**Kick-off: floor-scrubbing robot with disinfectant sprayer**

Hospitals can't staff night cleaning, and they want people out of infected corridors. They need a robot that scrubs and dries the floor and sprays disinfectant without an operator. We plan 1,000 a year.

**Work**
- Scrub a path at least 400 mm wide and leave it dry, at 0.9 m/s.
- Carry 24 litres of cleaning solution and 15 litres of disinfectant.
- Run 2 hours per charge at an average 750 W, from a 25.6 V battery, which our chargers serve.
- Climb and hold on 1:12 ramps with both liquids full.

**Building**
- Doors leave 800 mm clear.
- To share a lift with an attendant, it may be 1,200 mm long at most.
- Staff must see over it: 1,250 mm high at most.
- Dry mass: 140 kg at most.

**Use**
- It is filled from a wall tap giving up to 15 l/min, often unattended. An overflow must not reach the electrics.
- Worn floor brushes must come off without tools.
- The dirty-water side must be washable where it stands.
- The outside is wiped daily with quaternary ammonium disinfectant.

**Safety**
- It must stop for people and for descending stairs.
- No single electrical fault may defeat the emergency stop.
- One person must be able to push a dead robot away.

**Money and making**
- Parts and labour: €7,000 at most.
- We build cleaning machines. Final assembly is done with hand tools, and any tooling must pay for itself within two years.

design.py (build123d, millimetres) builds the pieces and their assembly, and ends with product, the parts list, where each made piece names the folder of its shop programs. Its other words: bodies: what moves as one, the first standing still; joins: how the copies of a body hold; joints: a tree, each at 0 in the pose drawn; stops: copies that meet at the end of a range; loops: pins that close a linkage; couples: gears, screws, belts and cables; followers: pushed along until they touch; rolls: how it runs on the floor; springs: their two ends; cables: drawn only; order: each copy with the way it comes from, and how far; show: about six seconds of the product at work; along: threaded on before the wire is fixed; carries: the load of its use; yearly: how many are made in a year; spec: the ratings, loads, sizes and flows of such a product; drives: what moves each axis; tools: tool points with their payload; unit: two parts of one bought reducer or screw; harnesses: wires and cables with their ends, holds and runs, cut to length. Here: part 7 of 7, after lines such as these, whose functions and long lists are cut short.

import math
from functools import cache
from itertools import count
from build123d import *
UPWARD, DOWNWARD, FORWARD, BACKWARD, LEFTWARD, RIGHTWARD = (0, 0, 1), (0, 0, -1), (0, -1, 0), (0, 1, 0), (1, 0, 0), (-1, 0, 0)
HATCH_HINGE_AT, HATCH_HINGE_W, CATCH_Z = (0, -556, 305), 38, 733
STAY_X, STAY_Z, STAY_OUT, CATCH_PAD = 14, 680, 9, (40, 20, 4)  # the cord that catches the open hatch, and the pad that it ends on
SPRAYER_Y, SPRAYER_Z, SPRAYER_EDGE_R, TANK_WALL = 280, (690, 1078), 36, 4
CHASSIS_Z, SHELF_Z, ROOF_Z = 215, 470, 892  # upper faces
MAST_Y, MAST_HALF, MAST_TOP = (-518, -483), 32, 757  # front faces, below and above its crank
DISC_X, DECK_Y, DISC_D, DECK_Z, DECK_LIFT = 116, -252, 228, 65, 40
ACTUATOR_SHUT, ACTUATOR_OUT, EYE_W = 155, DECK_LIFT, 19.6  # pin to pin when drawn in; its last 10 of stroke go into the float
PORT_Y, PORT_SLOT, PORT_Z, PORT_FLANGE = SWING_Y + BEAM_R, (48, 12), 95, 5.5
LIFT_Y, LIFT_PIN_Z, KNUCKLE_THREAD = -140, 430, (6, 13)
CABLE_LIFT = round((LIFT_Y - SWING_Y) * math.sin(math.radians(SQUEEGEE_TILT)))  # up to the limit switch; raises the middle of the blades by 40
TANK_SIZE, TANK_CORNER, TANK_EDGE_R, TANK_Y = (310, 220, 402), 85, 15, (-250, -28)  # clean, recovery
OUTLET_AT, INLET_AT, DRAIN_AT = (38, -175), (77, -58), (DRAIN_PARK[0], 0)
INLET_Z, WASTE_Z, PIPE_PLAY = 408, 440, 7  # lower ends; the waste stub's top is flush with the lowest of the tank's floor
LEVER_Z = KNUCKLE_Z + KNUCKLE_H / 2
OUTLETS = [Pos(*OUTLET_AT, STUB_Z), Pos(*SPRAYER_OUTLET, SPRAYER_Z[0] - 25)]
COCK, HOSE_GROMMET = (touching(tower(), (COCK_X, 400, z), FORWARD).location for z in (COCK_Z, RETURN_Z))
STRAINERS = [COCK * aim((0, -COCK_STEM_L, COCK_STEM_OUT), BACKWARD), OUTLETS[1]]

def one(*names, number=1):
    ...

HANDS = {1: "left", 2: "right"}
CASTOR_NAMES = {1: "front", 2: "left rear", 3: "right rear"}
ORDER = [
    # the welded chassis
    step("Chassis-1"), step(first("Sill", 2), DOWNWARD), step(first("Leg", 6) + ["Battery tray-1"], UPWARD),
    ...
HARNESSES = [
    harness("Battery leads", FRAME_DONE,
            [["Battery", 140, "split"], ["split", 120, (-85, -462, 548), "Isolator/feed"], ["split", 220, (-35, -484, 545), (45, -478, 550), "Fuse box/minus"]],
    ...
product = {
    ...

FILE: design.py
    "cables": [{"d": 2, "finish": "stainless steel",  # lift rope, with an eye above and an M5 adjuster below
                "through": [["squeegee rod", (0, LIFT_Y, LIFT_PIN_Z - ACTUATOR_SHUT - CABLE_LIFT - 10), DOWNWARD],
                            ["knuckle", (0, LIFT_Y, LEVER_Z), DOWNWARD]]},
               {"d": 1.5, "finish": "stainless steel",  # the hatch's stay hangs in a loop; it has a crimped stop at each end
                "through": [["hatch", (STAY_X, MAST_Y[1] - STAY_OUT, CATCH_Z - 7), DOWNWARD], ["hatch", (36, -500, 715), DOWNWARD],
                            ["hatch", (64, -524, 495), DOWNWARD],
                            ["frame", (52, -524, 483), RIGHTWARD], ["frame", (40, -524, 495), UPWARD], ["frame", (42, -516, 600), UPWARD],
                            ["frame", (22, -499, 668), UPWARD], ["frame", (STAY_X, MAST_Y[1], STAY_Z), BACKWARD]]},
               {"d": 38, "finish": "#55585e rubber",  # ribbed suction hose, with a bow for the squeegee's swing; its cuffs go 20 over both spigots
                "through": [["squeegee", (0, PORT_Y, PORT_Z), UPWARD], ["frame", (-8, PORT_Y, CHASSIS_Z), (0.2, 0.2, 1)],
                            ["frame", (58, -18, 305), (0.5, 0, 1)], ["frame", (*INLET_AT, INLET_Z), UPWARD]]}],
    "harnesses": HARNESSES,

    "drives": [*[{"joint": f"{hand} wheel", "by": one("Wheel stator", "Wheel rotor", number=k), "rated": 15, "peak": 35, "speed": 570, "brake": True} for k,
                 hand in HANDS.items()],
               *[{"joint": f"{hand} side brush", "by": one("Side motor", "Side shaft", number=k), "rated": 1, "peak": 2.5, "speed": 780} for k,
                 hand in HANDS.items()],
               *[{"joint": f"{hand} disc", "by": one("Disc motor", "Disc shaft", number=k), "rated": 5, "peak": 10, "speed": 1500} for k,
                 hand in HANDS.items()],
               *[{"joint": joint, "by": one("Lift actuator", "Actuator rod", number=k), "rated": 500, "peak": 500, "speed": 10,
                  "brake": True}  # self-locking screws
                 for k, joint in ((1, "deck lift"), (2, "squeegee lift"))]],
    "tools": [{"on": "Clean tank-1", "at": (0, TANK_Y[0], SHELF_Z + TANK_SIZE[2] / 2), "payload_kg": 24},
              {"on": "Sprayer tank-1", "at": (0, SPRAYER_Y, 850), "payload_kg": 15}],
    "carries": [{"on": ["Shelf-1"], "newtons": 240}, {"on": ["Cradle-1"], "newtons": 150}],
    "rolls": {"along": FORWARD, "wheels": [*[[f"{hand} wheel", f"Wheel-{k}"] for k, hand in HANDS.items()],
                                           *[[f"{name} castor wheel", f"Castor wheel-{k}"] for k, name in CASTOR_NAMES.items()]]},
    "order": ORDER,
    "show": [{"move": {"deck lift": DECK_LIFT, "deck float": 0, "squeegee lift": CABLE_LIFT}, "seconds": 0.8},
             {"move": {"roll": 200}, "light": True, "seconds": 1},
             {"move": {"deck lift": 0, "deck float": 0, "squeegee lift": 0}, "seconds": 0.8},
             *[{"move": {"roll": 200 + 200 * k, "left side brush": -540 * k, "right side brush": 540 * k, "left disc": -1080 * k, "right disc": 1080 * k,
                         "squeegee swing": swing}, "seconds": 1.2, "steady": True} for k, swing in ((1, 6), (2, -6), (3, 0))]],
    "spec": {"grams": 120000, "volts": 25.6, "watts": 750, "run_hours": 2, "size": [None, None, 1126],
             "flows": [{"of": "water", "bar": 0.04, "in": start.position, "out": end.position, "bore": 4, **valve} for start, end, valve in (
                 (OUTLETS[0] * Pos(0, 0, 30), OUTLETS[0] * Pos(0, 18, -8), {}),
                 (COCK * Pos(0, 0, -18), STRAINERS[0] * Pos(0, 0, -38), {"open": {"solution cock": 0}, "shut": {"solution cock": 90}}),
                 (OUTLETS[1] * Pos(0, 0, 30), STRAINERS[1] * Pos(0, 0, -38), {}))]},
}
